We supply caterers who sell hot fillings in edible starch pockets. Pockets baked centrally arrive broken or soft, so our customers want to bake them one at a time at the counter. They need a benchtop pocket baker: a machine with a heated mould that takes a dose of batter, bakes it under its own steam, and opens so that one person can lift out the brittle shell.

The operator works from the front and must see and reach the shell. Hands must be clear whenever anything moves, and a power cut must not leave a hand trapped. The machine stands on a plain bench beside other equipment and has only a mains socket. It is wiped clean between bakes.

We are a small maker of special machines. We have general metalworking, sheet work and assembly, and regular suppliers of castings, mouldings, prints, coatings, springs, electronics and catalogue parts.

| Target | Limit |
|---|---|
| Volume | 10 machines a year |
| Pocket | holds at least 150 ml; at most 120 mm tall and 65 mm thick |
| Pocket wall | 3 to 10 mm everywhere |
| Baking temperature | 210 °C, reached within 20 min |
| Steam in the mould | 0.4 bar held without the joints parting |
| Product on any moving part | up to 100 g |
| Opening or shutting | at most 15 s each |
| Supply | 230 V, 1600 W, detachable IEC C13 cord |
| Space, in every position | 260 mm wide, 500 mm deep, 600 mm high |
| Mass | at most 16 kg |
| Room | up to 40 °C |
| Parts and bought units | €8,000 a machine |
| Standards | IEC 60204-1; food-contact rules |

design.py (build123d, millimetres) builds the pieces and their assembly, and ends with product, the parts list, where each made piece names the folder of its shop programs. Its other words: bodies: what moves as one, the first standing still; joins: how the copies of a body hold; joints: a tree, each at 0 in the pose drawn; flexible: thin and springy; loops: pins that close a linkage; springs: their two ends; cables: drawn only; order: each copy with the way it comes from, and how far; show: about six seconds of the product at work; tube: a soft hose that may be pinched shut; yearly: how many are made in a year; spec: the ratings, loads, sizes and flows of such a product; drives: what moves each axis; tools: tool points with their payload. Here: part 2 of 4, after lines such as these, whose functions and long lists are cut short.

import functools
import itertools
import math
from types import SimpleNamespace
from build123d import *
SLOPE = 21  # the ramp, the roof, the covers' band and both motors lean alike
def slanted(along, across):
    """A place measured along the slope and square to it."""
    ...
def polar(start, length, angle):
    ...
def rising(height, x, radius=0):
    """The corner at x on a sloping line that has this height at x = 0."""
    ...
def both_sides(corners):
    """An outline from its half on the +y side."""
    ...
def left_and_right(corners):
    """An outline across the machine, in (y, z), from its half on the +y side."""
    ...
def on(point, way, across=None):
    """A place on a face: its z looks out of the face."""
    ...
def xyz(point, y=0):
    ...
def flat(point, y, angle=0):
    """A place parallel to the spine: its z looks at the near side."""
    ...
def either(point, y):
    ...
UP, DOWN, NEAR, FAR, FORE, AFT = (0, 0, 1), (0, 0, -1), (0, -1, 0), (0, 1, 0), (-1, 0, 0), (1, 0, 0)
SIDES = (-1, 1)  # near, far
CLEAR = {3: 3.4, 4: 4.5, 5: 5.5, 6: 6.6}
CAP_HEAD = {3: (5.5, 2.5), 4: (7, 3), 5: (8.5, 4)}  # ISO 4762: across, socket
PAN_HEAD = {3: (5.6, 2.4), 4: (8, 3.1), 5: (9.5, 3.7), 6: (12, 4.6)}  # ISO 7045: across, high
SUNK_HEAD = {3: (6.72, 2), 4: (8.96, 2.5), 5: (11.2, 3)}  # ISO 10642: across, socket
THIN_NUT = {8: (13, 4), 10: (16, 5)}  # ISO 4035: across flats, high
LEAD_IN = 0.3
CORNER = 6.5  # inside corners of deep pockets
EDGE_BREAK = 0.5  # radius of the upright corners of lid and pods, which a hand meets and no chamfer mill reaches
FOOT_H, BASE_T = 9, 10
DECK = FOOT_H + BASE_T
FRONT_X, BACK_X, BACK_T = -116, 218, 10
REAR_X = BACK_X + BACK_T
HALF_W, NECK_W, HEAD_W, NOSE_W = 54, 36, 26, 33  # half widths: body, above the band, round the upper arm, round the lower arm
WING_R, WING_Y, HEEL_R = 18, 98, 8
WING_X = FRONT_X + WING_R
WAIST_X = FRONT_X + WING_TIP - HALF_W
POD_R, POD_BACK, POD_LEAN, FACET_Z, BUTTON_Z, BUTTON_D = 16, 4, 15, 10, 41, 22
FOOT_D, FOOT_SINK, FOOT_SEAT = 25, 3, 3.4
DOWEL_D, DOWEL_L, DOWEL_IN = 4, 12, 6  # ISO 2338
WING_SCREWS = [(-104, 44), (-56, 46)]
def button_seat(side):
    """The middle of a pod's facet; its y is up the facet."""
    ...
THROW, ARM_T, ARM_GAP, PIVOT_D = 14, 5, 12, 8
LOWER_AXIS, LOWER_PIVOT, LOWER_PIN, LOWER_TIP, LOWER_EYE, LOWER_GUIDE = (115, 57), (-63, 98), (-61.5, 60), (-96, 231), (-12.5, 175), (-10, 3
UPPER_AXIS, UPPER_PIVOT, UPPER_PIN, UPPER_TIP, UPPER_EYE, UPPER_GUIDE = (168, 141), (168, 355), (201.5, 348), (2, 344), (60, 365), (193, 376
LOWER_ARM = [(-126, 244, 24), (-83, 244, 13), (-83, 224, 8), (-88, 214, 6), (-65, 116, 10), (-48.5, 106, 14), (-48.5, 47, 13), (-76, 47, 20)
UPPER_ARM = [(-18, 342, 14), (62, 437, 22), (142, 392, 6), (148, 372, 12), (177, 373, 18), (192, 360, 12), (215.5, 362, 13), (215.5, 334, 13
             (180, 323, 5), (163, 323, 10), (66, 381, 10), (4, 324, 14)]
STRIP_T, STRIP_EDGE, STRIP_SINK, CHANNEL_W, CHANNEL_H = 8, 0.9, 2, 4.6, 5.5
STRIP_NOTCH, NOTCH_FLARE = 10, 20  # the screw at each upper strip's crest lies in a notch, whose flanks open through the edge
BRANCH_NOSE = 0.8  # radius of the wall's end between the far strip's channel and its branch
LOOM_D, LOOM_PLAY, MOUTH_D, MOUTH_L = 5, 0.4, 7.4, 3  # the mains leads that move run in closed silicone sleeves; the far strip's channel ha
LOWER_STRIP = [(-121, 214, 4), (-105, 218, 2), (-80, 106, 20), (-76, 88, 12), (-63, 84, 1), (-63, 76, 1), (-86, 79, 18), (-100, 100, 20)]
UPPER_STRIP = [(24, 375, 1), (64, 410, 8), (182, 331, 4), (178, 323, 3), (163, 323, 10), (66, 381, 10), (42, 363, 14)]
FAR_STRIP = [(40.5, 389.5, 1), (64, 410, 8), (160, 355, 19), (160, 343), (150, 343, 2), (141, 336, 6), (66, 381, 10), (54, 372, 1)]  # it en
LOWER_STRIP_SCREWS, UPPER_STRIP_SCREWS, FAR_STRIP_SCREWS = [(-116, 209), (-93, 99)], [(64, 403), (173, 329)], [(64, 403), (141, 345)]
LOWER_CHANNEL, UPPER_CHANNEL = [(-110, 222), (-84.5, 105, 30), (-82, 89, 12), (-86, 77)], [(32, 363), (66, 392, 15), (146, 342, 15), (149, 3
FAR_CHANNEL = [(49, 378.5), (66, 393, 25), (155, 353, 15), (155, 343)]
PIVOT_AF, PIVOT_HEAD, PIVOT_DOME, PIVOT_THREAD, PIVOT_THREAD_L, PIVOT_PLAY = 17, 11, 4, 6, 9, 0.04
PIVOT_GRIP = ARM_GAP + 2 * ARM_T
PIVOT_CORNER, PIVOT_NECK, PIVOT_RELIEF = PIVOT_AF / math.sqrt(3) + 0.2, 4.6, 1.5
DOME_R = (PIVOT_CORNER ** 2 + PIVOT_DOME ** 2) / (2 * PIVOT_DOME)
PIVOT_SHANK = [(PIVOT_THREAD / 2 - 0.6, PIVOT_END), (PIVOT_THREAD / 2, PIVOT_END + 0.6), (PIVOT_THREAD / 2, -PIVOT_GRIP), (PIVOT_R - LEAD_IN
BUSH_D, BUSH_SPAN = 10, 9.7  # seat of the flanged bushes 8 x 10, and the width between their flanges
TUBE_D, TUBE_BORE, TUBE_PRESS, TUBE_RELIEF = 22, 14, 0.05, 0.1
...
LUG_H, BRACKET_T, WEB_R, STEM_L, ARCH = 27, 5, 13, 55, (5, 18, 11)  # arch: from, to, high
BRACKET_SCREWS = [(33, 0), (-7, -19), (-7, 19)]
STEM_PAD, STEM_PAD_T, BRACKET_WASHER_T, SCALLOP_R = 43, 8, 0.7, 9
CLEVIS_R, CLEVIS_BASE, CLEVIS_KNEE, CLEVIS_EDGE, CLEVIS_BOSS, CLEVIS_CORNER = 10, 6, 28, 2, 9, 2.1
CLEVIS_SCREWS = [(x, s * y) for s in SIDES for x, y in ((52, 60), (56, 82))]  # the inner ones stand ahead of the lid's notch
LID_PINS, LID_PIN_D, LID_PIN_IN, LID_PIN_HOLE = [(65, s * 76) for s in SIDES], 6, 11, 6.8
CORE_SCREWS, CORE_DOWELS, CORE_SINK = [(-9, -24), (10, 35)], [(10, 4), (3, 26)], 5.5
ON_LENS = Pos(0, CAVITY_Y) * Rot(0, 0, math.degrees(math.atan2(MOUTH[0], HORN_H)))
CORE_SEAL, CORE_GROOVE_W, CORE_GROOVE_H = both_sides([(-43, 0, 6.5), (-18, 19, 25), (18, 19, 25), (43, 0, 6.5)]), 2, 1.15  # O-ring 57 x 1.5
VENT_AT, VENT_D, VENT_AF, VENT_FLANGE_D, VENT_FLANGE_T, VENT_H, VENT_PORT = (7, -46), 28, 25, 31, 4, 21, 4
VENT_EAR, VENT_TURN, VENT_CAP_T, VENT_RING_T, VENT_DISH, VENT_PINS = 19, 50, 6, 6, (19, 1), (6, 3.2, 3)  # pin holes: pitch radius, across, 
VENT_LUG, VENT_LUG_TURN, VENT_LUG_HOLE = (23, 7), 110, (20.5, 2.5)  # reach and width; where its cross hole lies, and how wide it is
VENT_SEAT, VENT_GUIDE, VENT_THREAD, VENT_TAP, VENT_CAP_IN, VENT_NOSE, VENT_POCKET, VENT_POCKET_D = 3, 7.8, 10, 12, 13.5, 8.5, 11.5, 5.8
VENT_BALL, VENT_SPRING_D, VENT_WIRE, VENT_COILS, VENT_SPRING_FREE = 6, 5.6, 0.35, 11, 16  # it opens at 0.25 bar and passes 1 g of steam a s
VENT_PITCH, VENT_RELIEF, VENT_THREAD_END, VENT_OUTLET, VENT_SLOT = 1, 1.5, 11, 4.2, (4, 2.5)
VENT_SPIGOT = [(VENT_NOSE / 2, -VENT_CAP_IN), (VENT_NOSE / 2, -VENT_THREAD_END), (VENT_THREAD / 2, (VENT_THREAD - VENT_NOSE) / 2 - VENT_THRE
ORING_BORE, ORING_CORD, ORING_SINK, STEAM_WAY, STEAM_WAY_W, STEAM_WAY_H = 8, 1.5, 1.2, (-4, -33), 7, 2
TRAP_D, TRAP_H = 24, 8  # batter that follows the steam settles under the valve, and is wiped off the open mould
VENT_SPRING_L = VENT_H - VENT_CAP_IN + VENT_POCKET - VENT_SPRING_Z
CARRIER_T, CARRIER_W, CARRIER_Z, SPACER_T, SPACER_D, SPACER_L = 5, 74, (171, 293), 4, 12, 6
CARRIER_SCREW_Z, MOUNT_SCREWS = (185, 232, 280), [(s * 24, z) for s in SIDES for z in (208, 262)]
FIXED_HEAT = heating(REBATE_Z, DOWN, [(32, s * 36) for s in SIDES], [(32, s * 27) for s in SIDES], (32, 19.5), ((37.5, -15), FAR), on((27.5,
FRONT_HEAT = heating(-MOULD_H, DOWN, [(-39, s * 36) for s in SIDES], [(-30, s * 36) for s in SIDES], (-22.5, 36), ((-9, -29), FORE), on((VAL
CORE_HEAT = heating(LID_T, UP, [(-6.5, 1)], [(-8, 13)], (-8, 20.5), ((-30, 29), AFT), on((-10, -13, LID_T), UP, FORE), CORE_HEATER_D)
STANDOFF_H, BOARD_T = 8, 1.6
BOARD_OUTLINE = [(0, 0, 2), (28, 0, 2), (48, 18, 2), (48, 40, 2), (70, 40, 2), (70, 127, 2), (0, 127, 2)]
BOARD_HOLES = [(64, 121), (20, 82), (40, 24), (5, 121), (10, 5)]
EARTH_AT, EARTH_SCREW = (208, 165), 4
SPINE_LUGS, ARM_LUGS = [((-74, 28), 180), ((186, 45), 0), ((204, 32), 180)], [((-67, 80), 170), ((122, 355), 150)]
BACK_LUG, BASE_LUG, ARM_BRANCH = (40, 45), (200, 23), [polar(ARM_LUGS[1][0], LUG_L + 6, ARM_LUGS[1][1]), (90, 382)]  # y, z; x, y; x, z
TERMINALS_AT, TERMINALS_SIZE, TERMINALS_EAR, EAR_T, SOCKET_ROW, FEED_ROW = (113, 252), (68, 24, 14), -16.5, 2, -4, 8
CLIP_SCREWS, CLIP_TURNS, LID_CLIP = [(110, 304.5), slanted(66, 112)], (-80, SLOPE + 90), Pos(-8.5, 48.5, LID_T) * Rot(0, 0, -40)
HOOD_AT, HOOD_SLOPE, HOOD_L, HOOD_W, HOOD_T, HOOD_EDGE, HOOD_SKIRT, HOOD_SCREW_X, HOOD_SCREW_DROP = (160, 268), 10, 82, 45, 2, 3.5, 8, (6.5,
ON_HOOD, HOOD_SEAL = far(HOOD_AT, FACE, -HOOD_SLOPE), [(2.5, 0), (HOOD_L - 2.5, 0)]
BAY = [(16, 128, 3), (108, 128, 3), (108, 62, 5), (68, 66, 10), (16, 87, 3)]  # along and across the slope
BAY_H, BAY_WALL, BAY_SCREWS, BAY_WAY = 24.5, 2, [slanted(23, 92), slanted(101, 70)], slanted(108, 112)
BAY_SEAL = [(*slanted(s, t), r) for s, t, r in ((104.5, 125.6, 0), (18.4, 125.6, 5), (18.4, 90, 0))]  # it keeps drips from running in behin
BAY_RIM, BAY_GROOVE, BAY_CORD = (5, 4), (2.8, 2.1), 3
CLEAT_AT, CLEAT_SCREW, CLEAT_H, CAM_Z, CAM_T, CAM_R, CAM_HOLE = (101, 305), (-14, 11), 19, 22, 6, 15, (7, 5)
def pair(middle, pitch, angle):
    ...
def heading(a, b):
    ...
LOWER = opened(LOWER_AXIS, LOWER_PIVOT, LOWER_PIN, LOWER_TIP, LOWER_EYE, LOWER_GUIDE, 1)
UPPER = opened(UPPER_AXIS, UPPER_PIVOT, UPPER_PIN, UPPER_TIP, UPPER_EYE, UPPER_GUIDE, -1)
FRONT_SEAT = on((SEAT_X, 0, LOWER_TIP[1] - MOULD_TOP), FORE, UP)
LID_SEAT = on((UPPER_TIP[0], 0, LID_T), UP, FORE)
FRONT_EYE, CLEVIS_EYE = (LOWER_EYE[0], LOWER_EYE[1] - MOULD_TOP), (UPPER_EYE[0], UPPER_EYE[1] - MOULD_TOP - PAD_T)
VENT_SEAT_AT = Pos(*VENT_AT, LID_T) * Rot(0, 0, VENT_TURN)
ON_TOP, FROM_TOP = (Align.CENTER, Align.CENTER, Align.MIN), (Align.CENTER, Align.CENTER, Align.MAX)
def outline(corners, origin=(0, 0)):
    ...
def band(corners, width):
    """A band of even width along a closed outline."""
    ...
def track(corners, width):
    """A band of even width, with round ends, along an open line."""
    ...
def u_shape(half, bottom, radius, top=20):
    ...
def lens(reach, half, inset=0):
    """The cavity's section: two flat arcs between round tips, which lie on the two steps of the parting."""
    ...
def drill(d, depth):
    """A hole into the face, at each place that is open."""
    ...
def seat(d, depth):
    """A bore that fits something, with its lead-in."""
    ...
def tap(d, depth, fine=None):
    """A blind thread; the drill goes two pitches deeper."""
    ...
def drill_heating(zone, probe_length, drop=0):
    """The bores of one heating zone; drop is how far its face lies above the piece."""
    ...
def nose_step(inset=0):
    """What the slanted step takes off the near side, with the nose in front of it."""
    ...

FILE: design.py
def side_cover(band_z, slope, neck, gaps, lip):
    """As if on the near side. A band, which rises at this slope, leads from the full width to the neck."""
    climb = lambda x, radius=0: (x, band_z - WALL + x * math.tan(math.radians(slope)), radius)
    rear = [(REAR_X, LAP_Z), (LAP_X, LAP_Z), climb(LAP_X, CORNER)] if lip else [climb(REAR_X)]
    deep_room = [(13, 46, CORNER), *COVER_SILL, *rear, climb(THROAT_X + WALL, CORNER), *COVER_THROAT, (-10, 100)]
    rib_gaps = [([(x0, 290, CORNER), (x1, 290, CORNER), (x1, 345, CORNER), (x0, 345, CORNER)], y) for x0, x1, y in gaps]
    with BuildPart() as cover:
        with BuildSketch(Plane.XZ.offset(FACE)):
            add(outline(COVER_OUTLINE))
        extrude(amount=HALF_W - FACE)
        with BuildSketch(Plane.YZ):
            add(outline([(-HALF_W, band_z), (-neck, band_z + HALF_W - neck), (-neck, 450), (-HALF_W, 450)]))
        extrude(amount=250, dir=xyz(polar((0, 0), 1, slope)), mode=Mode.SUBTRACT)
        with BuildSketch(Plane.XZ.offset(HEAD_W)):
            add(outline(COVER_HEAD))
        extrude(amount=HALF_W, mode=Mode.SUBTRACT)
        add(nose_step(), mode=Mode.SUBTRACT)
        front = [face for face in cover.faces().filter_by_position(Axis.X, SEAM_X + 1, THROAT_X) if face.normal_at().X < -0.1 and abs(face.normal_at().Y) < 0.01]
        fillet([edge for face in front for edge in face.edges() if edge.bounding_box().max.Y < 0.1 - NECK_W], COVER_EDGE)
        for corners, floor in ((deep_room, HALF_W - WALL), (COVER_ROOM, neck - WALL), (COVER_NOSE, NECK_W - WALL), (ARM_ROOM, ARM_SLOT_Y), (ARM_SLOT, ARM_SLOT_Y), *rib_gaps, (LEAD_NOTCH, LEAD_NOTCH_Y)):
            with BuildSketch(Plane.XZ.offset(FACE)):
                add(outline(corners))
            extrude(amount=floor - FACE, mode=Mode.SUBTRACT)
        with Locations(*[flat(p, -HALF_W) for p in SIDE_WELLS]):
            drill(WELL_D, HALF_W - FACE - WELL_FLOOR)
            drill(CLEAR[3], HALF_W)
    return cover.part


def make_near_side_cover():
    with BuildPart() as cover:
        add(side_cover(BAND_Z, SLOPE, NECK_W, NEAR_GAPS, lip=True))
        with Locations((LOWER_AXIS[0] + THROW, 0, DECK)):
            Box(*SILL_GAP, WALL, align=(Align.CENTER, Align.MAX, Align.MIN), mode=Mode.SUBTRACT)
        with Locations((LAP_X, 0, SWITCH_AT[1])):
            Box(WALL, *LIP_GAP, align=(Align.MIN, Align.MAX, Align.CENTER), mode=Mode.SUBTRACT)
    return cover.part


def make_far_side_cover():
    with BuildPart() as cover:
        add(side_cover(FAR_BAND_Z, 0, HEAD_W, FAR_GAPS, lip=False).mirror(Plane.XZ))
        with Locations((SILL_END, FACE, DECK)):
            Box(REAR_X - SILL_END, HALF_W - WALL - FACE, WALL, align=(Align.MIN, Align.MIN, Align.MIN), mode=Mode.SUBTRACT)
    return cover.part


@functools.cache
def make_near_shoulder_cover():
    with BuildPart() as room:
        with BuildSketch(Plane.XZ.offset(FACE)):
            add(outline([(FRONT_X + WALL, 0), (10, 0), rising(RAMP_Z - WALL, 10), rising(RAMP_Z - WALL, FRONT_X + WALL, NOSE_R - WALL)]))
            with Locations(*SHOULDER_WELLS):
                Circle(WELL_BOSS - 1, mode=Mode.SUBTRACT)
        extrude(amount=HALF_W - WALL - FACE)
        add(nose_step(WALL), mode=Mode.SUBTRACT)
    with BuildPart() as cover:
        with BuildSketch(Plane.XZ.offset(FACE)):
            add(outline([(FRONT_X, DECK), (SEAM_X - SEAM, DECK), rising(RAMP_Z, SEAM_X - SEAM), rising(RAMP_Z, FRONT_X, NOSE_R)]))
            front, top = LOWER_GUIDE[0] - TUBE_ROOM, LOWER_GUIDE[1] + TUBE_ROOM
            add(outline([(front, 0), (10, 0), (10, top), (front, top, TUBE_ROOM)]), mode=Mode.SUBTRACT)  # round the guide tube
            with Locations((-76, DECK)):  # for the button's lead
                Circle(9, mode=Mode.SUBTRACT)
        extrude(amount=HALF_W - FACE)
        add(nose_step(), mode=Mode.SUBTRACT)
        rim = [edge for edge in cover.edges() if edge.bounding_box().max.Y < 0.1 - NOSE_W and edge.center().X < 0]
        fillet([edge for edge in rim if edge.center().Z > LOWER_PIVOT[1] or edge.center().X < FRONT_X + NOSE_R / 2], COVER_EDGE)
        add(room.part, mode=Mode.SUBTRACT)
        for half, sill, (x, z) in LOWER_SLOTS:
            with BuildSketch(Plane.XZ.offset(FACE)):
                add(outline([(-130, sill), (-100, sill), (x, z), (x, 140), (-130, 140)]))
            extrude(amount=half - FACE, mode=Mode.SUBTRACT)
        with Locations(*[flat(p, -HALF_W) for p in SHOULDER_WELLS]):
            drill(WELL_D, HALF_W - FACE - WELL_FLOOR)
            drill(CLEAR[3], HALF_W)
    return cover.part


def make_far_shoulder_cover():
    with BuildPart() as cover:
        add(make_near_shoulder_cover().mirror(Plane.XZ))
        with BuildSketch(Plane.XZ):
            add(outline(LEAD_SLOT))
        extrude(amount=-GUIDE_Y - GUIDE_SIZE[1] / 2 - GUIDE_PLAY, mode=Mode.SUBTRACT)
    return cover.part


@functools.cache
def make_near_front_cover():
    pod = Pos(WING_X, -WING_Y) * Rot(0, 0, 45)  # its x runs inward along the button
    with BuildPart() as cover:
        for inset, mode in ((0, Mode.ADD), (WING_WALL, Mode.SUBTRACT)):
            with BuildPart(mode=mode):
                behind, inner, flank = POD_BACK + LEAD_IN + inset, -NOSE_W - SEAM + inset, WING_R - inset
                a, b, c = ((pod * Pos(u, v)).position for u, v in ((behind, -flank), (behind, POD_R + LEAD_IN + inset), (0, POD_R + LEAD_IN + inset)))
                front, rear = FRONT_X + inset, WAIST_X - inset
                with BuildSketch(Plane.XY.offset(DECK)):
                    add(outline([(front, inner), (front, c.Y + front - c.X + 2), (front + 2, c.Y + front - c.X + 2), (b.X, b.Y), (a.X, a.Y), (rear, a.Y + rear - a.X, 3), (rear, inner)]))
                extrude(amount=WING_TOP - DECK - inset)
                with BuildSketch(Plane.XZ):
                    add(outline([(FRONT_X - 5, 0), (WAIST_X, 0), (WAIST_X, WING_LOW - inset), (WING_KNEE, WING_TOP - inset, 30), (FRONT_X - 5, WING_TOP - inset)]))
                extrude(amount=2 * WING_Y, mode=Mode.INTERSECT)
                if inset:
                    with Locations(*[(x, -y, DECK) for x, y in WING_SCREWS]):
                        Cylinder(WELL_D / 2 + WING_WALL, WING_TOP, align=ON_TOP, mode=Mode.SUBTRACT)
        with BuildSketch(button_seat(-1)):  # it drops over the button's barrel
            add(outline([(-12, -40), (12, -40), (12, 12, 12), (-12, 12, 12)]))
        extrude(amount=-24, mode=Mode.SUBTRACT)
        with Locations(*[(x, -y, WING_TOP) for x, y in WING_SCREWS]):
            drill(WELL_D, WING_TOP - DECK - WELL_FLOOR)
            drill(CLEAR[3], WING_TOP)
    return cover.part


def make_far_front_cover():
    with BuildPart() as cover:
        add(make_near_front_cover().mirror(Plane.XZ))
    return cover.part


def make_relay_cover():
    corners = [(*slanted(s, t), r) for s, t, r in BAY]
    with BuildPart() as cover:
        with BuildSketch():
            add(outline(corners))
        extrude(amount=BAY_H)
        fillet(cover.edges().group_by(Axis.Z)[-1], 1.5)
        with BuildSketch():
            add(outline(corners))
            offset(amount=-BAY_WALL)
            with Locations(*BAY_SCREWS):
                Circle(WELL_D / 2 + BAY_WALL, mode=Mode.SUBTRACT)
        extrude(amount=BAY_H - BAY_WALL, mode=Mode.SUBTRACT)
        with BuildSketch():
            add(track(BAY_SEAL, BAY_RIM[0]))
            add(outline(corners), mode=Mode.INTERSECT)
        extrude(amount=BAY_RIM[1])
        with BuildSketch():
            add(track(BAY_SEAL, BAY_GROOVE[0]))
        extrude(amount=BAY_GROOVE[1], mode=Mode.SUBTRACT)
        with Locations(BAY_WAY):  # its only opening, for the relays' inputs, lies uphill of the notch in the roof
            Box(8, 10, BAY_H - BAY_WALL, rotation=(0, 0, SLOPE), align=ON_TOP, mode=Mode.SUBTRACT)
        with Locations(*[(*p, BAY_H) for p in BAY_SCREWS]):
            drill(WELL_D, BAY_H - WELL_FLOOR)
            drill(CLEAR[3], BAY_H)
    return cover.part


def make_drip_hood():
    """Its x runs uphill along the seal, its z away from the spine."""
    top, corner = BAY_RIM[0] / 2, (Align.MIN, Align.MAX, Align.MIN)
    with BuildPart() as hood:
        with Locations((0, top + HOOD_EDGE)):  # the roof, with an edge along its outer side and its high end
            Box(HOOD_L, HOOD_T + HOOD_EDGE, HOOD_W, align=corner)
            Box(HOOD_L - HOOD_T, HOOD_EDGE, HOOD_W - HOOD_T, align=corner, mode=Mode.SUBTRACT)
        with Locations((0, top)):
            Box(HOOD_L, *BAY_RIM, align=corner)
            Box(HOOD_T, HOOD_T + HOOD_SKIRT, HOOD_W, align=corner)
            Box(HOOD_L, top + HOOD_SCREW_DROP - 2, EAR_T, align=corner)
        with BuildSketch():
            with Locations(*[(x, 2 - HOOD_SCREW_DROP) for x in HOOD_SCREW_X]):
                RectangleRounded(8, 12, 2)
        extrude(amount=EAR_T)
        with BuildSketch():
            add(track(HOOD_SEAL, BAY_GROOVE[0]))
        extrude(amount=BAY_GROOVE[1], mode=Mode.SUBTRACT)
        with Locations(*[(x, -HOOD_SCREW_DROP, EAR_T) for x in HOOD_SCREW_X]):
            drill(CLEAR[3], EAR_T)
    return hood.part


def make_lead_guide():
    """Its z = 0 is the ramp, which its rim stands proud of, against drips; x runs up the ramp."""
    (length, width, depth), face = GUIDE_SIZE, FACE - GUIDE_Y
    with BuildPart() as guide:
        with BuildSketch(Plane.XZ):
            add(outline(u_shape(length / 2, -depth, CORNER, top=GUIDE_RIM)))
        extrude(amount=width / 2, both=True)
        with BuildSketch(Plane.XY.offset(GUIDE_PLAY)):
            RectangleRounded(length + 2 * GUIDE_RIM, width + 2 * GUIDE_RIM, GUIDE_RIM)
        extrude(amount=GUIDE_RIM - GUIDE_PLAY)
        with BuildSketch(Plane.XZ.offset(-face)):
            with Locations((GUIDE_SCREW[0] - 3, GUIDE_SCREW[1])):
                RectangleRounded(14, 8, 3)
        extrude(amount=-EAR_T)
        for z in (-depth, (GUIDE_THROAT - depth) / 2, GUIDE_THROAT, GUIDE_THROAT / 2, 0, GUIDE_RIM):
            with BuildSketch(Plane.XY.offset(z)):
                SlotCenterToCenter(LOOM_D + LOOM_PLAY, GUIDE_BORE + 2 * (GUIDE_FLARE - math.sqrt(GUIDE_FLARE ** 2 - (z - GUIDE_THROAT) ** 2)), rotation=90)
        loft(mode=Mode.SUBTRACT)
        with Locations(on((GUIDE_SCREW[0], face + EAR_T, GUIDE_SCREW[1]), FAR)):
            drill(CLEAR[3], EAR_T)
    return guide.part


def make_cleat():
    # The cam pinches the lid's sensor lead against the cleat's lip
    with BuildPart() as cleat:
        with BuildSketch():
            add(outline([(-21, -10, 4), (18, -10, 4), (18, 20, 2), (-21, 20, 5)]))
        extrude(amount=CLEAT_H - FACE)
        with Locations((0, 0, CLEAT_H - FACE)):
            Cylinder(9, CAM_Z - CLEAT_H, align=ON_TOP)
        with Locations((6, 17.2, CLEAT_H - FACE)):
            Box(10, 5, CAM_Z + CAM_T - CLEAT_H, align=ON_TOP)
        with Locations((0, 0, CAM_Z), (*CLEAT_SCREW, CAM_Z)):
            drill(CLEAR[3], CAM_Z)
        with Locations((*CLEAT_SCREW, CAM_Z)):
            drill(WELL_D, CAM_Z - WELL_FLOOR)
    return cleat.part

def make_cleat_cam():
    with BuildPart() as cam:
        with BuildSketch():
            with Locations((4, -3)):
                Circle(CAM_R)
            with Locations((-5, 0)):
                Rectangle(CAM_R, 3 * CAM_R, align=(Align.MAX, Align.CENTER), mode=Mode.SUBTRACT)
            Circle(CLEAR[3] / 2, mode=Mode.SUBTRACT)
            with Locations(CAM_HOLE):
                Circle(1, mode=Mode.SUBTRACT)
        extrude(amount=CAM_T)
    return cam.part


# The mould
@functools.cache
def cavity():
    with BuildPart() as room:
        with BuildSketch():
            add(lens(*MOUTH))
        with BuildSketch(Plane.XY.offset(-CAVITY_H)):
            add(lens(*FLOOR))
        loft(ruled=True)
        fillet(room.faces().sort_by(Axis.Z)[0].edges(), CAVITY_FLOOR_R)
    return room.part


def parting_steps(side):
    """The horn that one half has at its tip of the lens, with its lead-in, and the recess beside it for the other half's horn."""
    own, other = (HORN_NEAR, HORN_FAR)[::-side]
    between, low = CAVITY_Y + side * HORN_PLAY / 2, HORN_Z - HORN_PLAY
    with BuildPart() as horn:
        with BuildSketch(Plane.YZ):
            add(outline([(own, 0), (own, HORN_Z, HORN_R), (between, HORN_Z, HORN_R), (between, 0)]))
        extrude(amount=side * HORN_H)
        chamfer(horn.faces().sort_by(Axis.X, reverse=side > 0)[0].edges().sort_by(Axis.Z)[:-1], HORN_LEAD_IN)
    with BuildPart() as recess:
        with BuildSketch(Plane.YZ):
            add(outline([(between, 0), (between, low, HORN_R), (other - side * HORN_PLAY, low, HORN_R), (other - side * HORN_PLAY, 0)]))
        extrude(amount=-side * HORN_H)
    return horn.part, recess.part


def make_fixed_half():
    horn, recess = parting_steps(-1)
    with BuildPart() as half:
        with BuildSketch(Plane.XZ):
            add(outline([(0, 0), (0, -MOULD_H), (PLATE_T, -MOULD_H), (PLATE_T, -FLANGE_T), (MOULD_REAR, -FLANGE_T), (MOULD_REAR, 0)]))
        extrude(amount=EDGE, both=True)
        for width, thickness in BACK_STEPS:
            with BuildSketch(Plane.YZ):
                add(outline(left_and_right([(width, -MOULD_H), (width, -FLANGE_T, CORNER), (EDGE, -FLANGE_T), (EDGE, 0)])))
            extrude(amount=thickness)
        with Locations((REBATE_X, 0, REBATE_Z)):
            Box(MOULD_REAR, MOULD_W, MOULD_H, align=(Align.MIN, Align.CENTER, Align.MAX), mode=Mode.SUBTRACT)
        with Locations((NOTCH_X, -FLANGE_NOTCH_Y, 0)):
            Box(MOULD_REAR, FLANGE_NOTCH_Y + FAR_NOTCH_Y, FLANGE_T, align=(Align.MIN, Align.MIN, Align.MAX), mode=Mode.SUBTRACT)
        add(horn)
        add([recess, cavity()], mode=Mode.SUBTRACT)
        with BuildSketch(Plane.YZ.offset(BACK_FLOOR)):
            add(outline(left_and_right(BACK_POCKET)))
        extrude(amount=MOULD_REAR, mode=Mode.SUBTRACT)
        with BuildSketch(Plane.YZ):
            add([band(u_shape(*SEAL_U), GROOVE_W), band(u_shape(*GUTTER_U), GUTTER_W)])
        extrude(amount=GROOVE_H, mode=Mode.SUBTRACT)
        with Locations(*LID_PINS):
            seat(LID_PIN_HOLE, FLANGE_T)
        with Locations(*[on((BACK_STEPS[-1][1], y, z - MOULD_TOP), AFT) for y, z in MOUNT_SCREWS]):
            tap(5, 12)
            drill(SPACER_D + 0.1, SPACER_L - SPACER_T)
        drill_heating(FIXED_HEAT, PROBE_LONG)
    return half.part


def flutes(steps, low):
    """Coved steps down both wings of the front half."""
    with BuildPart() as cuts:
        for floor, inner in steps:
            with BuildPart() as flute:
                with Locations((floor, inner, low)):
                    Box(60, 60, -FLANGE_T - low, align=(Align.MAX, Align.MIN, Align.MIN))
                fillet(flute.edges(), FLUTE_R)
        mirror(about=Plane.XZ)
    return cuts.part


def make_front_half():
    horn, recess = parting_steps(1)
    with BuildPart() as half:
        with BuildSketch():
            add(outline(both_sides([(RIB_X, RIB_W), *LOBES, (0, EDGE)])))
        extrude(amount=-MOULD_H)
        add(flutes(FLUTES[:2], -2 * MOULD_H), mode=Mode.SUBTRACT)  # these run out at the bottom
        with BuildSketch(Plane.XZ.offset(FORK_OUT), Plane.XZ.offset(-EDGE)):  # the ears of the guide links
            add(outline([(0, -MOULD_H), (LUG_X, -MOULD_H, 2), (LUG_X, LUG_TOP, LUG_R), (LUG_X + LUG_R, LUG_TOP), (LUG_X + LUG_R, LUG_TOP + 5), (0, LUG_TOP + 5)]))
        extrude(amount=EDGE - FORK_OUT)
        add(flutes(FLUTES[2:], LUG_TOP), mode=Mode.SUBTRACT)
        with BuildSketch(Plane.YZ.offset(FORK_FLOOR)):
            with Locations(*[(s * (FORK_IN + FORK_OUT) / 2, -MOULD_H) for s in SIDES]):
                SlotCenterToCenter(2 * (MOULD_H + LUG_TOP), FORK_OUT - FORK_IN, rotation=90)
        extrude(amount=SEAT_X, mode=Mode.SUBTRACT)
        with BuildSketch(Plane.YZ.offset(VALLEY_X)):  # the valleys beside the rib
            add(outline(left_and_right(VALLEY)))
        extrude(amount=SEAT_X, mode=Mode.SUBTRACT)
        for side, front in ((RIB, RIB_X), (SEAT, SEAT_X)):
            with BuildSketch(Plane.YZ.offset(VALLEY_X)):
                add(outline(left_and_right(side)))
            extrude(amount=front - VALLEY_X)
        with BuildSketch(Plane.YZ.offset(VALLEY_FLOOR)):
            for top, low in VALLEY_POCKETS:
                with Locations(*[(s * (RIB_W + VALLEY_W) / 2, (top + low) / 2) for s in SIDES]):
                    RectangleRounded(VALLEY_W - RIB_W, top - low, COVE)
        extrude(amount=VALLEY_X - VALLEY_FLOOR, mode=Mode.SUBTRACT)
        for floor, top in RECESSES:
            with BuildSketch(Plane.YZ.offset(floor)):
                add(outline([(-BAR_W, -2 * MOULD_H), (-BAR_W, top, 5.5), (BAR_W, top, 5.5), (BAR_W, -2 * MOULD_H)]))
            extrude(amount=SEAT_X, mode=Mode.SUBTRACT)
        add(horn)
        add([recess, cavity()], mode=Mode.SUBTRACT)
        with Locations(*[on((FRONT_EYE[0], s * EDGE, FRONT_EYE[1]), (0, s, 0)) for s in SIDES]):
            seat(SHOULDER_HEAD, EDGE - FORK_IN - SHOULDER_L)
            drill(EYE_D, EDGE - FORK_IN)
            tap(5, EDGE - FORK_IN + 11)
        with Locations(*[FRONT_SEAT * Pos(*p) for p in BRACKET_SCREWS]):
            tap(6, 8.5)
        drill_heating(FRONT_HEAT, PROBE_SHORT)
    return half.part


def make_lid():
    rim = [(RIB_X, RIB_W, 6), *LOBES[:-1], (*LOBES[-1], EDGE_BREAK), (MOULD_REAR, EDGE, EDGE_BREAK)]
    near_notch = [(NOTCH_X, -PAD_Y, CORNER), (MOULD_REAR, -PAD_Y, EDGE_BREAK)]
    far_notch = [(MOULD_REAR, FAR_NOTCH_Y, EDGE_BREAK), (NOTCH_X, FAR_NOTCH_Y, FAR_NOTCH_R)]
    pad = lambda s: [(PAD_X, s * PAD_Y, EDGE_BREAK), (PAD_X, s * EDGE, CLEVIS_EDGE), (MOULD_REAR, s * EDGE, EDGE_BREAK)]
    with BuildPart() as lid:
        with BuildSketch():
            add(outline([*rim, *far_notch, *near_notch, *[(x, -y, radius) for x, y, radius in reversed(rim)]]))
        extrude(amount=LID_T)
        with BuildSketch():
            add([outline([*pad(-1), near_notch[-1]]), outline([*pad(1), *far_notch, (NOTCH_X, PAD_Y, EDGE_BREAK)])])
        extrude(amount=PAD_T)
        with BuildSketch():
            add(band(LID_SEAL, GROOVE_W))
        extrude(amount=GROOVE_H, mode=Mode.SUBTRACT)
        with BuildSketch():  # the steam's way from the shell's rim to the valve
            with Locations((Vector(VENT_AT) + Vector(STEAM_WAY)) / 2):
                SlotCenterToCenter(math.dist(VENT_AT, STEAM_WAY), STEAM_WAY_W, rotation=heading(VENT_AT, STEAM_WAY))
        extrude(amount=STEAM_WAY_H, mode=Mode.SUBTRACT)
        with Locations(on((*VENT_AT, 0), DOWN)):
            drill(TRAP_D, TRAP_H)
        with Locations((*LID_RECESS_AT, LID_T)):
            drill(*LID_RECESS)
        with Locations(VENT_SEAT_AT):
            drill(VENT_PORT, LID_T)
            drill(ORING_BORE + 2 * ORING_CORD, ORING_SINK)
        with Locations(*[VENT_SEAT_AT * Pos(s * VENT_EAR, 0) for s in SIDES]):
            tap(3, 5.5)
        with Locations(*[LID_SEAT * Pos(*p) for p in BRACKET_SCREWS]):
            tap(6, 8.5)
        with Locations(LID_CLIP):
            tap(4, 8.5)
        with Locations(*[(*p, LID_T) for p in CORE_SCREWS]):
            drill(CLEAR[5], LID_T)
            drill(9.5, CORE_SINK)
        with Locations(*[on((*p, 0), DOWN) for p in CORE_DOWELS]):
            seat(DOWEL_D + 0.05, DOWEL_L - DOWEL_IN + 1)
        with Locations(*[on((*p, 0), DOWN) for p in LID_PINS]):
            seat(LID_PIN_D, LID_PIN_IN + 0.5)
        with Locations(*[on((*p, 0), DOWN) for p in CLEVIS_SCREWS]):
            drill(CLEAR[4], PAD_T)
            drill(7.5, PAD_T - 10)
        drill_heating(CORE_HEAT, PROBE_LONG)
    return lid.part


def make_core():
    share = CORE_L / CAVITY_H
    with BuildPart() as core:
        with BuildSketch():
            add(lens(*MOUTH, SHELL_T))
        with BuildSketch(Plane.XY.offset(-CORE_L)):
            add(lens(*[a + (b - a) * share for a, b in zip(MOUTH, FLOOR)], SHELL_LOW))
        loft(ruled=True)
        with BuildSketch(ON_LENS):
            add(band(CORE_SEAL, CORE_GROOVE_W))
        extrude(amount=-CORE_GROOVE_H, mode=Mode.SUBTRACT)
        with Locations(*CORE_SCREWS):
            tap(5, 14)
        with Locations(*CORE_DOWELS):
            seat(DOWEL_D, DOWEL_IN + 0.5)
        drill_heating(CORE_HEAT, PROBE_LONG, LID_T)
    return core.part


def make_bracket():
    """It carries the front half, or the lid, between the arm plates; x runs along its stem."""
    start, end, high = ARCH
    bar_from, bar_to = BAR_LOW + MOULD_TOP - LOWER_TIP[1], BAR_TOP + MOULD_TOP - LOWER_TIP[1]
    top = LUG_H + WEB_R
    with BuildPart() as bracket:
        with BuildSketch():
            add(outline(both_sides([(bar_from, BAR_W, 2), (bar_to, BAR_W, 2), (bar_to, RIB_W, COVE), (STEM_L, RIB_W, 2)])))
        extrude(amount=BRACKET_T)
        with BuildSketch():
            add(outline(both_sides([(STEM_PAD, RIB_W), (STEM_L, RIB_W, 2)])))
        extrude(amount=STEM_PAD_T)
        with BuildSketch(Plane.XZ):
            add(outline([(-WEB_R, 0), (-WEB_R, top, WEB_R), (7, top, WEB_R), (27, 21, 3), (23, 13, 3.2), (23, BRACKET_T, 3.2), (27, BRACKET_T), (27, 0)]))
        extrude(amount=BUSH_SPAN / 2, both=True)
        with BuildSketch(Plane.XZ):  # the arch lets the core heater's leads out
            add(outline([(start, -1), (start, high, 5.5), (end, high, 5.5), (end, -1)]))
        extrude(amount=BAR_W, both=True, mode=Mode.SUBTRACT)
        with Locations((*BRACKET_SCREWS[0], BRACKET_T)):  # the scallop in the web, for the screwdriver
            Cylinder(SCALLOP_R, top, align=ON_TOP, mode=Mode.SUBTRACT)
        with Locations(*either((0, LUG_H), BUSH_SPAN / 2)):
            seat(BUSH_D, BUSH_SPAN)
        with Locations(*[(*p, BRACKET_T) for p in BRACKET_SCREWS]):
            drill(CLEAR[6], BRACKET_T)
    return bracket.part


@functools.cache
def make_near_clevis():
    x, z = CLEVIS_EYE
    with BuildPart() as clevis:
        with BuildSketch(mode=Mode.PRIVATE) as window:  # it runs up beside the boss of the eye
            add(outline([(PAD_X + 4, CLEVIS_BASE), (MOULD_REAR - 4, CLEVIS_BASE), (MOULD_REAR - 4, z), (x - 7, z), (PAD_X + 4, CLEVIS_KNEE - 1, 6)]))
            with Locations(CLEVIS_EYE):
                Circle(CLEVIS_BOSS, mode=Mode.SUBTRACT)
            fillet([v for v in window.vertices() if abs(v.Y - CLEVIS_BASE) < 0.01 or abs(math.dist((v.X, v.Y), CLEVIS_EYE) - CLEVIS_BOSS) < 0.01], CLEVIS_CORNER)
        with BuildSketch(Plane.XZ.offset(PAD_Y)):
            add(outline([(PAD_X, 0), (MOULD_REAR, 0), (MOULD_REAR, z + CLEVIS_R, CLEVIS_R), (x - 6, z + CLEVIS_R, CLEVIS_R), (PAD_X, CLEVIS_KNEE, 10)]))
            add(window.sketch, mode=Mode.SUBTRACT)
        extrude(amount=EDGE - PAD_Y)
        fillet(clevis.faces().sort_by(Axis.Y)[0].outer_wire().edges().sort_by(Axis.Z)[1:], CLEVIS_EDGE)
        with Locations((x, -(FORK_IN + FORK_OUT) / 2, CLEVIS_BASE)):
            Box(60, FORK_OUT - FORK_IN, 60, align=ON_TOP, mode=Mode.SUBTRACT)
        with Locations(flat(CLEVIS_EYE, -EDGE)):
            seat(SHOULDER_HEAD, EDGE - FORK_IN - SHOULDER_L)
            drill(EYE_D, EDGE - FORK_IN)
            drill(5, EDGE - PAD_Y)
        with Locations(*[(a, b, CLEVIS_BASE) for a, b in CLEVIS_SCREWS if b < 0]):
            drill(4, CLEVIS_BASE)
    return clevis.part


def make_far_clevis():
    with BuildPart() as clevis:
        add(make_near_clevis().mirror(Plane.XZ))
    return clevis.part


def make_vent_body():
    with BuildPart() as body:
        with BuildSketch():
            Circle(VENT_FLANGE_D / 2)
            SlotCenterToCenter(2 * VENT_EAR, 8)
            fillet([v for v in vertices() if abs(v.X) < VENT_FLANGE_D / 2 + 0.1 and abs(v.Y) > 1], 3.5)
        extrude(amount=VENT_FLANGE_T)
        with BuildSketch() as ring:
            Circle(VENT_FLANGE_D / 2)
            with Locations(Rot(0, 0, VENT_LUG_TURN)):
                Rectangle(*VENT_LUG, align=(Align.MIN, Align.CENTER))
            fillet([v for v in ring.vertices() if Vector(v).length < VENT_FLANGE_D / 2 + 0.1 and v.Y > 1], 3.2)
        extrude(amount=VENT_RING_T)
        with Locations(Rot(0, 0, VENT_LUG_TURN) * on((VENT_LUG_HOLE[0], VENT_LUG[1] / 2, VENT_RING_T / 2), FAR)):
            drill(VENT_LUG_HOLE[1], VENT_LUG[1])
        with BuildSketch():
            Circle(VENT_D / 2)
            Rectangle(VENT_AF, VENT_AF, mode=Mode.INTERSECT)
        extrude(amount=VENT_H)
        with Locations((0, 0, VENT_H)):
            tap(VENT_THREAD, VENT_TAP, VENT_PITCH)
            drill(VENT_GUIDE, VENT_H - VENT_SEAT)
            drill(VENT_PORT, VENT_H)
        with Locations(*[(s * VENT_EAR, 0, VENT_FLANGE_T) for s in SIDES]):
            drill(CLEAR[3], VENT_FLANGE_T)
    return body.part


def make_vent_cap():
    with BuildPart() as cap:
        with BuildSketch():
            Circle(VENT_D / 2)
            RegularPolygon(VENT_D / 2 - 0.6, 8, major_radius=False, rotation=22.5, mode=Mode.INTERSECT)
        extrude(amount=VENT_CAP_T)
        with Locations((0, 0, VENT_CAP_T)):
            drill(*VENT_DISH)
            with Locations(*pair((0, 0), 2 * VENT_PINS[0], 0)):
                drill(*VENT_PINS[1:])
        turned([(0, 0), (0, -VENT_CAP_IN), *VENT_SPIGOT])
        relief(VENT_NOSE, VENT_D, -VENT_RELIEF, 0)
        with Locations(on((0, 0, -VENT_CAP_IN), DOWN)):
            drill(VENT_POCKET_D, VENT_POCKET)
            drill(VENT_OUTLET, VENT_CAP_IN + VENT_CAP_T)
            Box(VENT_D, *VENT_SLOT, align=FROM_TOP, mode=Mode.SUBTRACT)  # the steam passes the ball here when it is lifted against the cap
    return cap.part


def make_vent_spring():
    return make_ring(VENT_SPRING_D, VENT_SPRING_D - 2 * VENT_WIRE, VENT_SPRING_L)


# Arms and guide links
def arm_plate(corners, pivot, pin, tip, threads):
    with BuildPart() as plate:
        with BuildSketch():
            add(outline(corners, pivot))
        extrude(amount=ARM_T)
        with Locations(*[(x - pivot[0], z - pivot[1], ARM_T) for x, z in (pivot, pin, tip)]):
            seat(PIVOT_D, ARM_T)
        for d, screws in threads.items():
            with Locations(*[(x - pivot[0], z - pivot[1], ARM_T) for x, z in screws]):
                drill(d, ARM_T)
    return plate.part


def make_lower_arm_plate():
    return arm_plate(LOWER_ARM, LOWER_PIVOT, LOWER_PIN, LOWER_TIP, {3: LOWER_STRIP_SCREWS, EARTH_SCREW: [ARM_LUGS[0][0]]})


def make_upper_arm_plate():
    return arm_plate(UPPER_ARM, UPPER_PIVOT, UPPER_PIN, UPPER_TIP, {3: UPPER_STRIP_SCREWS + FAR_STRIP_SCREWS[1:], EARTH_SCREW: [ARM_LUGS[1][0]]})


def lead_strip(corners, pivot, channel, width, screws, sunk=False):
    with BuildPart() as strip:
        with BuildSketch():
            add(outline(corners, pivot))
        extrude(amount=STRIP_T)
        fillet(strip.edges().group_by(Axis.Z)[-1], STRIP_EDGE)
        with BuildSketch():
            with Locations((-pivot[0], -pivot[1])):
                add(track(channel, width))
        extrude(amount=CHANNEL_H, mode=Mode.SUBTRACT)
        with Locations(*[(x - pivot[0], z - pivot[1], STRIP_T) for x, z in screws]):
            drill(CLEAR[3], STRIP_T)
        if sunk:
            crest, (x, z) = screws
            root = polar(crest, STRIP_NOTCH / 2 / math.sin(math.radians(NOTCH_FLARE)), -90)
            with BuildSketch(Plane.XY.offset(STRIP_T)):
                add(outline([(*root, STRIP_NOTCH / 2), *[polar(root, 3 * STRIP_NOTCH, 90 + s * NOTCH_FLARE) for s in SIDES]], pivot))
            extrude(amount=-STRIP_SINK, mode=Mode.SUBTRACT)
            with Locations((x - pivot[0], z - pivot[1], STRIP_T)):
                drill(WELL_D, STRIP_SINK)
    return strip.part


def make_lower_strip():
    return lead_strip(LOWER_STRIP, LOWER_PIVOT, LOWER_CHANNEL, CHANNEL_W, LOWER_STRIP_SCREWS)


def make_near_upper_strip():
    return lead_strip(UPPER_STRIP, UPPER_PIVOT, UPPER_CHANNEL, CHANNEL_W, UPPER_STRIP_SCREWS, sunk=True)


def make_far_upper_strip():
    (lug, way), local = ARM_LUGS[1], lambda point: (point[0] - UPPER_PIVOT[0], point[1] - UPPER_PIVOT[1])
    with BuildPart() as strip:
        add(lead_strip(FAR_STRIP, UPPER_PIVOT, FAR_CHANNEL, LOOM_D + LOOM_PLAY, FAR_STRIP_SCREWS, sunk=True).mirror(Plane.XY))
        with BuildSketch():  # room for the arm's earth lug, and for its branch off the loom
            add(track([local(lug), local(polar(lug, LUG_L, way))], 9.5))
            add(track([local(p) for p in ARM_BRANCH], CHANNEL_W))
        extrude(amount=-CHANNEL_H, mode=Mode.SUBTRACT)
        fillet(strip.edges().filter_by(Axis.Z).sort_by_distance(local(polar(ARM_BRANCH[1], 3 * CHANNEL_W, heading(*ARM_BRANCH[::-1]))))[0], BRANCH_NOSE)
        for end, inner in (FAR_CHANNEL[:2], FAR_CHANNEL[:-3:-1]):
            with Locations(on((*local(polar(end, 0.5, heading(inner, end))), -CHANNEL_H / 2), polar((0, 0), 1, heading(inner, end)))):
                Cone(LOOM_D / 2, MOUTH_D / 2, MOUTH_L, align=FROM_TOP, mode=Mode.SUBTRACT)
    return strip.part


def domed_hexagon():
    """The head that pivot bolt and nut share; it stands on z = 0."""
    with BuildPart() as head:
        with BuildSketch(Plane.XZ):
            with BuildLine():
                Polyline((0, PIVOT_HEAD), (0, 0), (PIVOT_CORNER, 0), (PIVOT_CORNER, PIVOT_HEAD - PIVOT_DOME))
                RadiusArc((PIVOT_CORNER, PIVOT_HEAD - PIVOT_DOME), (0, PIVOT_HEAD), -DOME_R)
            make_face()
        revolve(axis=Axis.Z)
        with BuildSketch():
            RegularPolygon(PIVOT_AF / 2, 6, major_radius=False)
        extrude(amount=PIVOT_HEAD, mode=Mode.INTERSECT)
    return head.part


def turned(profile):
    """Adds a body of revolution about z, from corners (radius, z)."""
    revolve(Plane.XZ * outline(profile), Axis.Z)


def relief(neck, d, low, high):
    """Cuts the groove that a thread runs out in."""
    with BuildSketch(Plane.XY.offset(low)) as groove:
        Circle(d / 2)
        Circle(neck / 2, mode=Mode.SUBTRACT)
    extrude(groove.sketch, high - low, mode=Mode.SUBTRACT)


def make_pivot_bolt():
    with BuildPart() as bolt:
        add(domed_hexagon())
        turned([(0, 0), (0, PIVOT_SHANK[0][1]), *PIVOT_SHANK])
        relief(PIVOT_NECK, PIVOT_D, -PIVOT_GRIP - PIVOT_RELIEF, -PIVOT_GRIP)
    return bolt.part


def make_pivot_nut():
    with BuildPart() as nut:
        add(domed_hexagon())
        with Locations(on((0, 0, 0), DOWN)):
            drill(PIVOT_THREAD, PIVOT_HEAD)  # tapped through
    return nut.part


def guide_link(length, eye, step=0):
    """Its slit end is clamped on the guide shaft; x runs to its eye, beside which one edge may step out."""
    side = [(-LINK_R, LINK_R, LINK_R), *([(SLIT_L + 5, LINK_R), (length - EYE_STEP_L - 5, eye)] if step else []), (length + eye, eye, eye)]
    stepped = [*side[:2], (*side[2], CORNER), (length - EYE_STEP_L, eye + step, 3), (length + eye, eye + step, eye)] if step else side
    with BuildPart() as link:
        with BuildSketch():
            add(outline(stepped + both_sides(side)[len(side):]))
            add(outline([(0, SLIT_Y), (SLIT_L, SLIT_Y, SLIT_W + 1), (SLIT_L, LINK_R + 1), (SLIT_L - SLIT_W, LINK_R + 1), (SLIT_L - SLIT_W, SLIT_Y + SLIT_W, 1), (0, SLIT_Y + SLIT_W)]), mode=Mode.SUBTRACT)
        extrude(amount=LINK_T / 2, both=True)
        for x, d in ((0, SHAFT_D), (length, LINK_BUSH)):
            with Locations(on((x, 0, LINK_T / 2), UP), on((x, 0, -LINK_T / 2), DOWN)):
                seat(d, LINK_T)
        with Locations(on((CLAMP_X, LINK_R, 0), FAR)):
            drill(CLEAR[3], LINK_R - SLIT_Y)
            drill(3, 2 * LINK_R)
    return link.part


def make_lower_link():
    return guide_link(LOWER.link, LOWER_EYE_R)


def make_upper_link():
    return guide_link(UPPER.link, UPPER_EYE_R, EYE_STEP)


def make_guide_tube():
    half = [(TUBE_BORE / 2, TUBE_HALF - LEAD_IN), (TUBE_BORE / 2 + LEAD_IN, TUBE_HALF), *TUBE_PROFILE]
    with BuildPart() as tube:
        turned(half + [(r, -z) for r, z in reversed(half)])
    return tube.part


def make_guide_shaft():
    """Its ends lie toward +x; the far one has a slot for a screwdriver."""
    with BuildPart() as shaft:
        for x, d, half in ((0, SHAFT_BODY, LINK_Y), (SHAFT_THROW, SHAFT_D, LINK_Y + LINK_T)):
            with Locations((x, 0)):
                Cylinder((d - SHAFT_PLAY) / 2, 2 * half)
            chamfer([shaft.edges().sort_by(Axis.Z)[k] for k in (0, -1)], LEAD_IN)
        with Locations((SHAFT_THROW, 0, -LINK_Y - LINK_T)):
            Box(SHAFT_D, *SHAFT_SLOT, align=ON_TOP, mode=Mode.SUBTRACT)
    return shaft.part


# Cranks and rods
def make_crank():
    """Its z is the motor's axis; the eccentric lies toward +x."""
    with BuildPart() as crank:
        for x, d, low, high in ((0, JOURNAL_D - JOURNAL_PLAY, JOURNAL_END, SHOULDER_Z), (0, SHOULDER_D, SHOULDER_Z, STRAP_Z), (THROW, COLLAR_D, STRAP_Z, BEARING_Z), (THROW, ECCENTRIC_D, BEARING_Z, FACE_Z)):
            with Locations((x, 0, low)):
                Cylinder(d / 2, high - low, align=ON_TOP)
        chamfer([crank.edges().sort_by(Axis.Z)[k] for k in (0, -1)], LEAD_IN)
        with Locations(on((0, 0, JOURNAL_END), DOWN)):
            seat(MOTOR_SHAFT, FACE_Z - JOURNAL_END)
        with BuildSketch(Plane.XY.offset(JOURNAL_END)):
            Rectangle(KEY_TOP, KEY_W, align=(Align.MIN, Align.CENTER))
        extrude(amount=FACE_Z - JOURNAL_END, mode=Mode.SUBTRACT)
        with Locations(*[(THROW, s * INNER_SCREW_Y, FACE_Z) for s in SIDES], *[(x, 0, FACE_Z) for x in KEEPER_SCREW_X]):
            tap(3, 8)
    return crank.part

def make_keeper():
    """It reaches into a slot across the motor shaft, which holds the crank both ways, and it shuts the keyway."""
    with BuildPart() as keeper:
        with BuildSketch():
            add(outline(both_sides([(KEEPER_FROM, KEEPER_W / 2, 1), (KEEPER_TO, KEEPER_W / 2, 4)])))
            with Locations(*[(x, 0) for x in KEEPER_SCREW_X]):
                Circle(CLEAR[3] / 2, mode=Mode.SUBTRACT)
        extrude(amount=KEEPER_T)
    return keeper.part


def make_inner_ring():
    """It holds the big bearing on the eccentric; its tab points at the motor's axis, and passes over the outer ring."""
    with BuildPart() as ring:
        Cylinder(INNER_RING_D / 2, INNER_RING_T, align=ON_TOP)
        with BuildSketch(Plane.XY.offset(INNER_RING_T)) as tab:
            Circle(TAB_R)
            Rectangle(2 * TAB_R, TAB_W, align=(Align.MAX, Align.CENTER), mode=Mode.INTERSECT)
            Circle(INNER_RING_D / 2)
            fillet([v for v in tab.vertices() if -INNER_RING_D / 2 < v.X < 0], 2.1)
        extrude(amount=-TAB_T)
        with BuildSketch() as window:
            Circle(INNER_RING_BORE / 2)
            with Locations((-THROW - 1, 0)):
                Circle(6)
            with Locations((INNER_RING_BORE / 2 - 2, 0)):
                Circle(4)
            with Locations(*[(0, s * INNER_SCREW_Y) for s in SIDES]):
                Circle(5, mode=Mode.SUBTRACT)
            fillet([v for v in window.vertices() if abs(v.Y) > INNER_SCREW_Y - 5], 2.5)
        extrude(amount=INNER_RING_T, mode=Mode.SUBTRACT)
        with Locations(*[(0, s * INNER_SCREW_Y, INNER_RING_T) for s in SIDES]):
            drill(CLEAR[3], INNER_RING_T)
            drill(6.2, INNER_SINK)
    return ring.part


def eared_ring():
    with BuildSketch() as ring:
        Circle(STRAP_D / 2)
        SlotCenterToCenter(2 * EAR_X, 2 * EAR_R)
        fillet([v for v in ring.vertices() if abs(v.Y) > 1 and abs(v.X) < STRAP_D / 2], 2)
    return ring.sketch


def make_outer_ring():
    with BuildPart() as ring:
        extrude(eared_ring(), OUTER_RING_T)
        with BuildSketch():  # a lobe reaches inward at each ear
            Circle(STRAP_LIP / 2)
            with PolarLocations(0, 2):
                add(outline([(0, 0), *[polar((0, 0), STRAP_D, s * LOBE_ANGLE) for s in SIDES]]), mode=Mode.SUBTRACT)
            Circle(LOBE_R)
        extrude(amount=OUTER_RING_T, mode=Mode.SUBTRACT)
        with Locations((0, 0, OUTER_RING_T)):
            Box(RING_NICK[0], 2 * STRAP_D, RING_NICK[1], align=FROM_TOP, mode=Mode.SUBTRACT)
        with Locations(*[(s * EAR_X, 0, OUTER_RING_T) for s in SIDES]):
            drill(CLEAR[3], OUTER_RING_T)
    return ring.part


def make_strap():
    """The rod's big end. Its tail is cranked into the middle of the spine, where the spring pin slides in it."""
    with BuildPart() as strap:
        extrude(Plane.XY.offset(STRAP_BACK) * eared_ring(), FACE_Z - STRAP_BACK)
        for root, top in ((TAIL_ROOT_R, TAIL_TOP), (TAIL_WEB_R, TAIL_WEB_TOP)):
            with BuildSketch(Plane.XY.offset(STRAP_BACK)) as tail:
                Circle(STRAP_D / 2)
                Rectangle(TAIL_END, TAIL_W, align=(Align.MIN, Align.CENTER))
                fillet([v for v in tail.vertices() if 0 < v.X < STRAP_D / 2 and abs(v.Y) > 1], root)
            extrude(amount=top - STRAP_BACK)
        with Locations((TAIL_FROM, 0, TAIL_FAR)):
            Box(TAIL_END - TAIL_FROM, TAIL_W, STRAP_BACK - TAIL_FAR, align=(Align.MIN, Align.CENTER, Align.MIN))
        with BuildSketch(Plane.XY.offset(STRAP_BACK)):
            with Locations((TAIL_FROM, 0)):
                Rectangle(TAIL_FROM, HEAD_WAY, align=(Align.MAX, Align.CENTER))
                Rectangle(HEAD_ROOM, STRAP_D, align=(Align.MAX, Align.CENTER))
        extrude(amount=STRAP_Z - STRAP_BACK, mode=Mode.SUBTRACT)
        with Locations((0, 0, FACE_Z)):
            seat(STRAP_BORE, FACE_Z - BEARING_Z)
            drill(STRAP_LIP, FACE_Z)
        with Locations(*[(s * EAR_X, 0, FACE_Z) for s in SIDES]):
            tap(3, 8)
        with Locations(on((TAIL_END, 0, 0), AFT), on((TAIL_FROM, 0, 0), FORE)):
            seat(STUD_D, TAIL_END - TAIL_FROM)
    return strap.part


def make_spring_pin():
    """It guides the disc springs, and cages them between its head and the strap nut."""
    with BuildPart() as pin:
        with BuildSketch():
            RegularPolygon(STUD_AF / 2, 6, major_radius=False)
        extrude(amount=STUD_HEAD)
        turned([(0, 0), (0, -STUD_L), *STUD_PROFILE, (STUD_NECK / 2, STUD_PROFILE[-1][1], STUD_NECK_R), (STUD_NECK / 2, -STUD_PLAIN, STUD_NECK_R), (STUD_R, -STUD_PLAIN), (STUD_R, 0)])
    return pin.part


def turnbuckle(rod):
    """It is jammed against the strap nut, and turns with the spring pin on the rod end, whose nut locks it. It is set cold, before the covers go on:
    a third of a turn longer than the length at which the mould just shuts, which is the length drawn"""
    length = rod - BUCKLE_SHORT - BUCKLE_FROM
    with BuildPart() as buckle:
        turned([(0, 0), *BUCKLE_BEVEL, *[(r, length - z) for r, z in reversed(BUCKLE_BEVEL)], (0, length)])
        with BuildSketch():
            RegularPolygon(BUCKLE_AF / 2, 6, major_radius=False)
        extrude(amount=length, mode=Mode.INTERSECT)
        with Locations(on((0, 0, 0), DOWN)):
            tap(STUD_D, STUD_TAP)
        with Locations((0, 0, length)):
            tap(ROD_END_D, BUCKLE_TAP)
    return buckle.part


def make_short_turnbuckle():
    return turnbuckle(LOWER.rod)


def make_long_turnbuckle():
    return turnbuckle(UPPER.rod)


def make_lead_clamp():
    """Its tab lies under a heater's retaining screw; its wings are pinched round the liner of a loom, just below the heater."""
    low, top = GRIP_WINGS
    with BuildPart() as clamp:
        with BuildSketch(Plane.XZ):
            add(outline([(-GRIP_W / 2, 0), (GRIP_LEG + GRIP_T, 0, 2 * GRIP_T), (GRIP_LEG + GRIP_T, top), (GRIP_LEG, top), (GRIP_LEG, GRIP_T, GRIP_T), (-GRIP_W / 2, GRIP_T)]))
        extrude(amount=GRIP_W / 2, both=True)
        with Locations(*[(GRIP_LEG, s * (GRIP_FLAT + GRIP_W) / 2, GRIP_WAIST) for s in SIDES]):
            Box(4 * GRIP_T, GRIP_W, top, align=ON_TOP, mode=Mode.SUBTRACT)
        with BuildSketch(Plane.XY.offset(low)):
            with Locations((GRIP_LEG + GRIP_T + GRIP_R, 0)):
                SlotCenterToCenter(GRIP_FLAT, 2 * (GRIP_R + GRIP_T), rotation=90)
                SlotCenterToCenter(GRIP_FLAT, 2 * GRIP_R, rotation=90, mode=Mode.SUBTRACT)
                Rectangle(GRIP_W, GRIP_FLAT, align=(Align.MIN, Align.CENTER), mode=Mode.SUBTRACT)
        extrude(amount=top - low)
        with Locations((0, 0, GRIP_T)):
            drill(CLEAR[4], GRIP_T)
    return clamp.part


def make_main_board():
    with BuildPart() as board:
        with BuildSketch():
            add(outline(BOARD_OUTLINE))
            with Locations(*BOARD_HOLES):
                Circle(1.6, mode=Mode.SUBTRACT)
        extrude(amount=BOARD_T)
    return board.part


# Bought parts
def make_ring(outside, bore, height):
    with BuildPart() as ring:
        Cylinder(outside / 2, height, align=ON_TOP)
        Cylinder(bore / 2, height, align=ON_TOP, mode=Mode.SUBTRACT)
    return ring.part


def shank(d, top, length):
    return [(d / 2, top), (d / 2, 0.12 * d - length), (0.38 * d, -length), (0, -length)]


def hexagon_socket(across, top, depth):
    with BuildSketch(Plane.XY.offset(top)) as socket:
        RegularPolygon(across / 2, 6, major_radius=False)
    extrude(socket.sketch, -depth, mode=Mode.SUBTRACT)


def make_cap_screw(d, length):
    head, key = CAP_HEAD[d]
    with BuildPart() as screw:
        turned([(0, d), (head / 2 - d / 10, d), (head / 2, 0.9 * d), (head / 2, 0), *shank(d, 0, length)])
        hexagon_socket(key, d, 0.55 * d)
    return screw.part


def make_pan_screw(d, length):
    head, high = PAN_HEAD[d]
    with BuildPart() as screw:
        turned([(0, high), (head / 2, high, 0.55 * high), (head / 2, 0), *shank(d, 0, length)])
        with Locations(*[Pos(0, 0, high) * Rot(0, 0, a) for a in (0, 90)]):
            Box(d, d / 5, high / 2, align=FROM_TOP, mode=Mode.SUBTRACT)
    return screw.part


def make_sunk_screw(d, length):
    head, key = SUNK_HEAD[d]
    with BuildPart() as screw:
        turned([(0, 0), (head / 2, 0), *shank(d, (d - head) / 2, length)])
        hexagon_socket(key, 0, 0.44 * d)
    return screw.part


def make_shoulder_screw():
    with BuildPart() as screw:  # ISO 7379
        top = SHOULDER_L + 4.5
        turned([(0, top), (4.6, top), (5, top - 0.4), (5, SHOULDER_L), (EYE_D / 2, SHOULDER_L), (EYE_D / 2, 0), (1.93, 0), (1.93, -2.4), *shank(5, -2.4, 9.5)])
        hexagon_socket(3, top, 2.4)
    return screw.part


def make_thin_nut(d):
    across, high = THIN_NUT[d]
    with BuildPart() as nut:
        turned([(d / 2, 0), (across / 2, 0), (0.58 * across, d / 10), (0.58 * across, high - d / 10), (across / 2, high), (d / 2, high)])
        with BuildSketch():
            RegularPolygon(across / 2 + 0.001, 6, major_radius=False)
        extrude(amount=high, mode=Mode.INTERSECT)
    return nut.part


def make_dowel(d, length):
    with BuildPart() as pin:
        Cylinder(d / 2, length, align=ON_TOP)
        chamfer(pin.edges().filter_by(GeomType.CIRCLE), d / 10)
    return pin.part


def make_flanged_bush(bore, length, flange):
    with BuildPart() as bush:
        turned([(bore / 2, 1), (flange / 2, 1), (flange / 2, 0), (bore / 2 + 1, 0), (bore / 2 + 1, 1.3 - length), (bore / 2 + 0.7, 1 - length), (bore / 2, 1 - length)])
    return bush.part


def make_bearing_outer(outside, width, race, inner):
    """The outer ring with its two seals."""
    with BuildPart() as ring:
        turned([(outside / 2, 0), (outside / 2, width), (race / 2, width), (race / 2, width - 0.3), (inner / 2 + 0.05, width - 0.3), (inner / 2 + 0.05, 0.3), (race / 2, 0.3), (race / 2, 0)])
    return ring.part


def make_disc_spring():
    """As it is caged; its inner rim stands on z = 0."""
    cone = PACK_L - 2 * DISC_T
    with BuildPart() as disc:
        turned([(DISC_BORE / 2, 0), (DISC_D / 2, cone), (DISC_D / 2, cone + DISC_T), (DISC_BORE / 2, DISC_T)])
    return disc.part


def make_foot():
    with BuildPart() as foot:
        turned([(2.65, 0), (FOOT_D / 2, 0), (FOOT_D / 2 - 2, FOOT_H + FOOT_SINK, 1.3), (5.5, FOOT_H + FOOT_SINK), (5.5, FOOT_SEAT), (2.65, FOOT_SEAT)])
    return foot.part


def make_standoff():
    with BuildPart() as post:
        with BuildSketch():
            RegularPolygon(5.5 / 2, 6, major_radius=False)
        extrude(amount=STANDOFF_H)
        turned([(0, 0), *shank(3, 0, 6)])
        with Locations((0, 0, STANDOFF_H)):
            drill(3, 6)
    return post.part


def make_rod_end():
    """Its stud points along -z, its bore along y."""
    with BuildPart() as body:
        Cylinder(12, 9, rotation=(90, 0, 0))
        fillet(body.edges().filter_by(GeomType.CIRCLE), 1.3)
        turned([(0, -10), (4.4, -10), (4.4, -13), *shank(ROD_END_D, -17, ROD_END_L)])
        Sphere(ROD_BALL / 2 + 0.03, mode=Mode.SUBTRACT)
    return body.part


def make_rod_end_ball():
    with BuildPart() as ball:
        Sphere(ROD_BALL / 2)
        Box(ROD_BALL + 1, ARM_GAP, ROD_BALL + 1, mode=Mode.INTERSECT)
        Cylinder(PIVOT_D / 2, ARM_GAP, rotation=(90, 0, 0), mode=Mode.SUBTRACT)
    return ball.part


def hand_socket(place):
    with BuildSketch(Plane(place)) as socket:
        RegularPolygon(HAND_KEY / 2, 6, major_radius=False)
    extrude(socket.sketch, -HAND_KEY_IN, mode=Mode.SUBTRACT)


def make_gearbox():
    """Its face is z = 0; its recess centres it on the crank's bearing and holds that in, and the encoder sits on its back."""
    with BuildPart() as box:
        with BuildSketch():
            with Locations((-GEARBOX_NOSE, 0)):
                RectangleRounded(GEARBOX_NOSE + GEARBOX_BACK, GEARBOX_W, 6, align=(Align.MIN, Align.CENTER))
        extrude(amount=-GEARBOX_H)
        with Locations(on((-GEARBOX_NOSE, 0, -CAN_DEPTH), AFT)):
            Cylinder(CAN_D / 2, 3, align=ON_TOP)
        seat(CRANK_SEAT + 0.04, CRANK_BEARING_W - SHOULDER_Z - FACE)
        drill(CRANK_LIP, CRANK_BEARING_W - SHOULDER_Z - FACE + 0.5)
        with Locations((0, 0, -GEARBOX_H)):
            Cylinder(ENCODER_D / 2, ENCODER_H, align=FROM_TOP)
        drill(MOTOR_SHAFT + 0.06, GEARBOX_H - 2)
        with GridLocations(MOTOR_PITCH, MOTOR_PITCH, 2, 2):
            drill(4, 8)
    return box.part
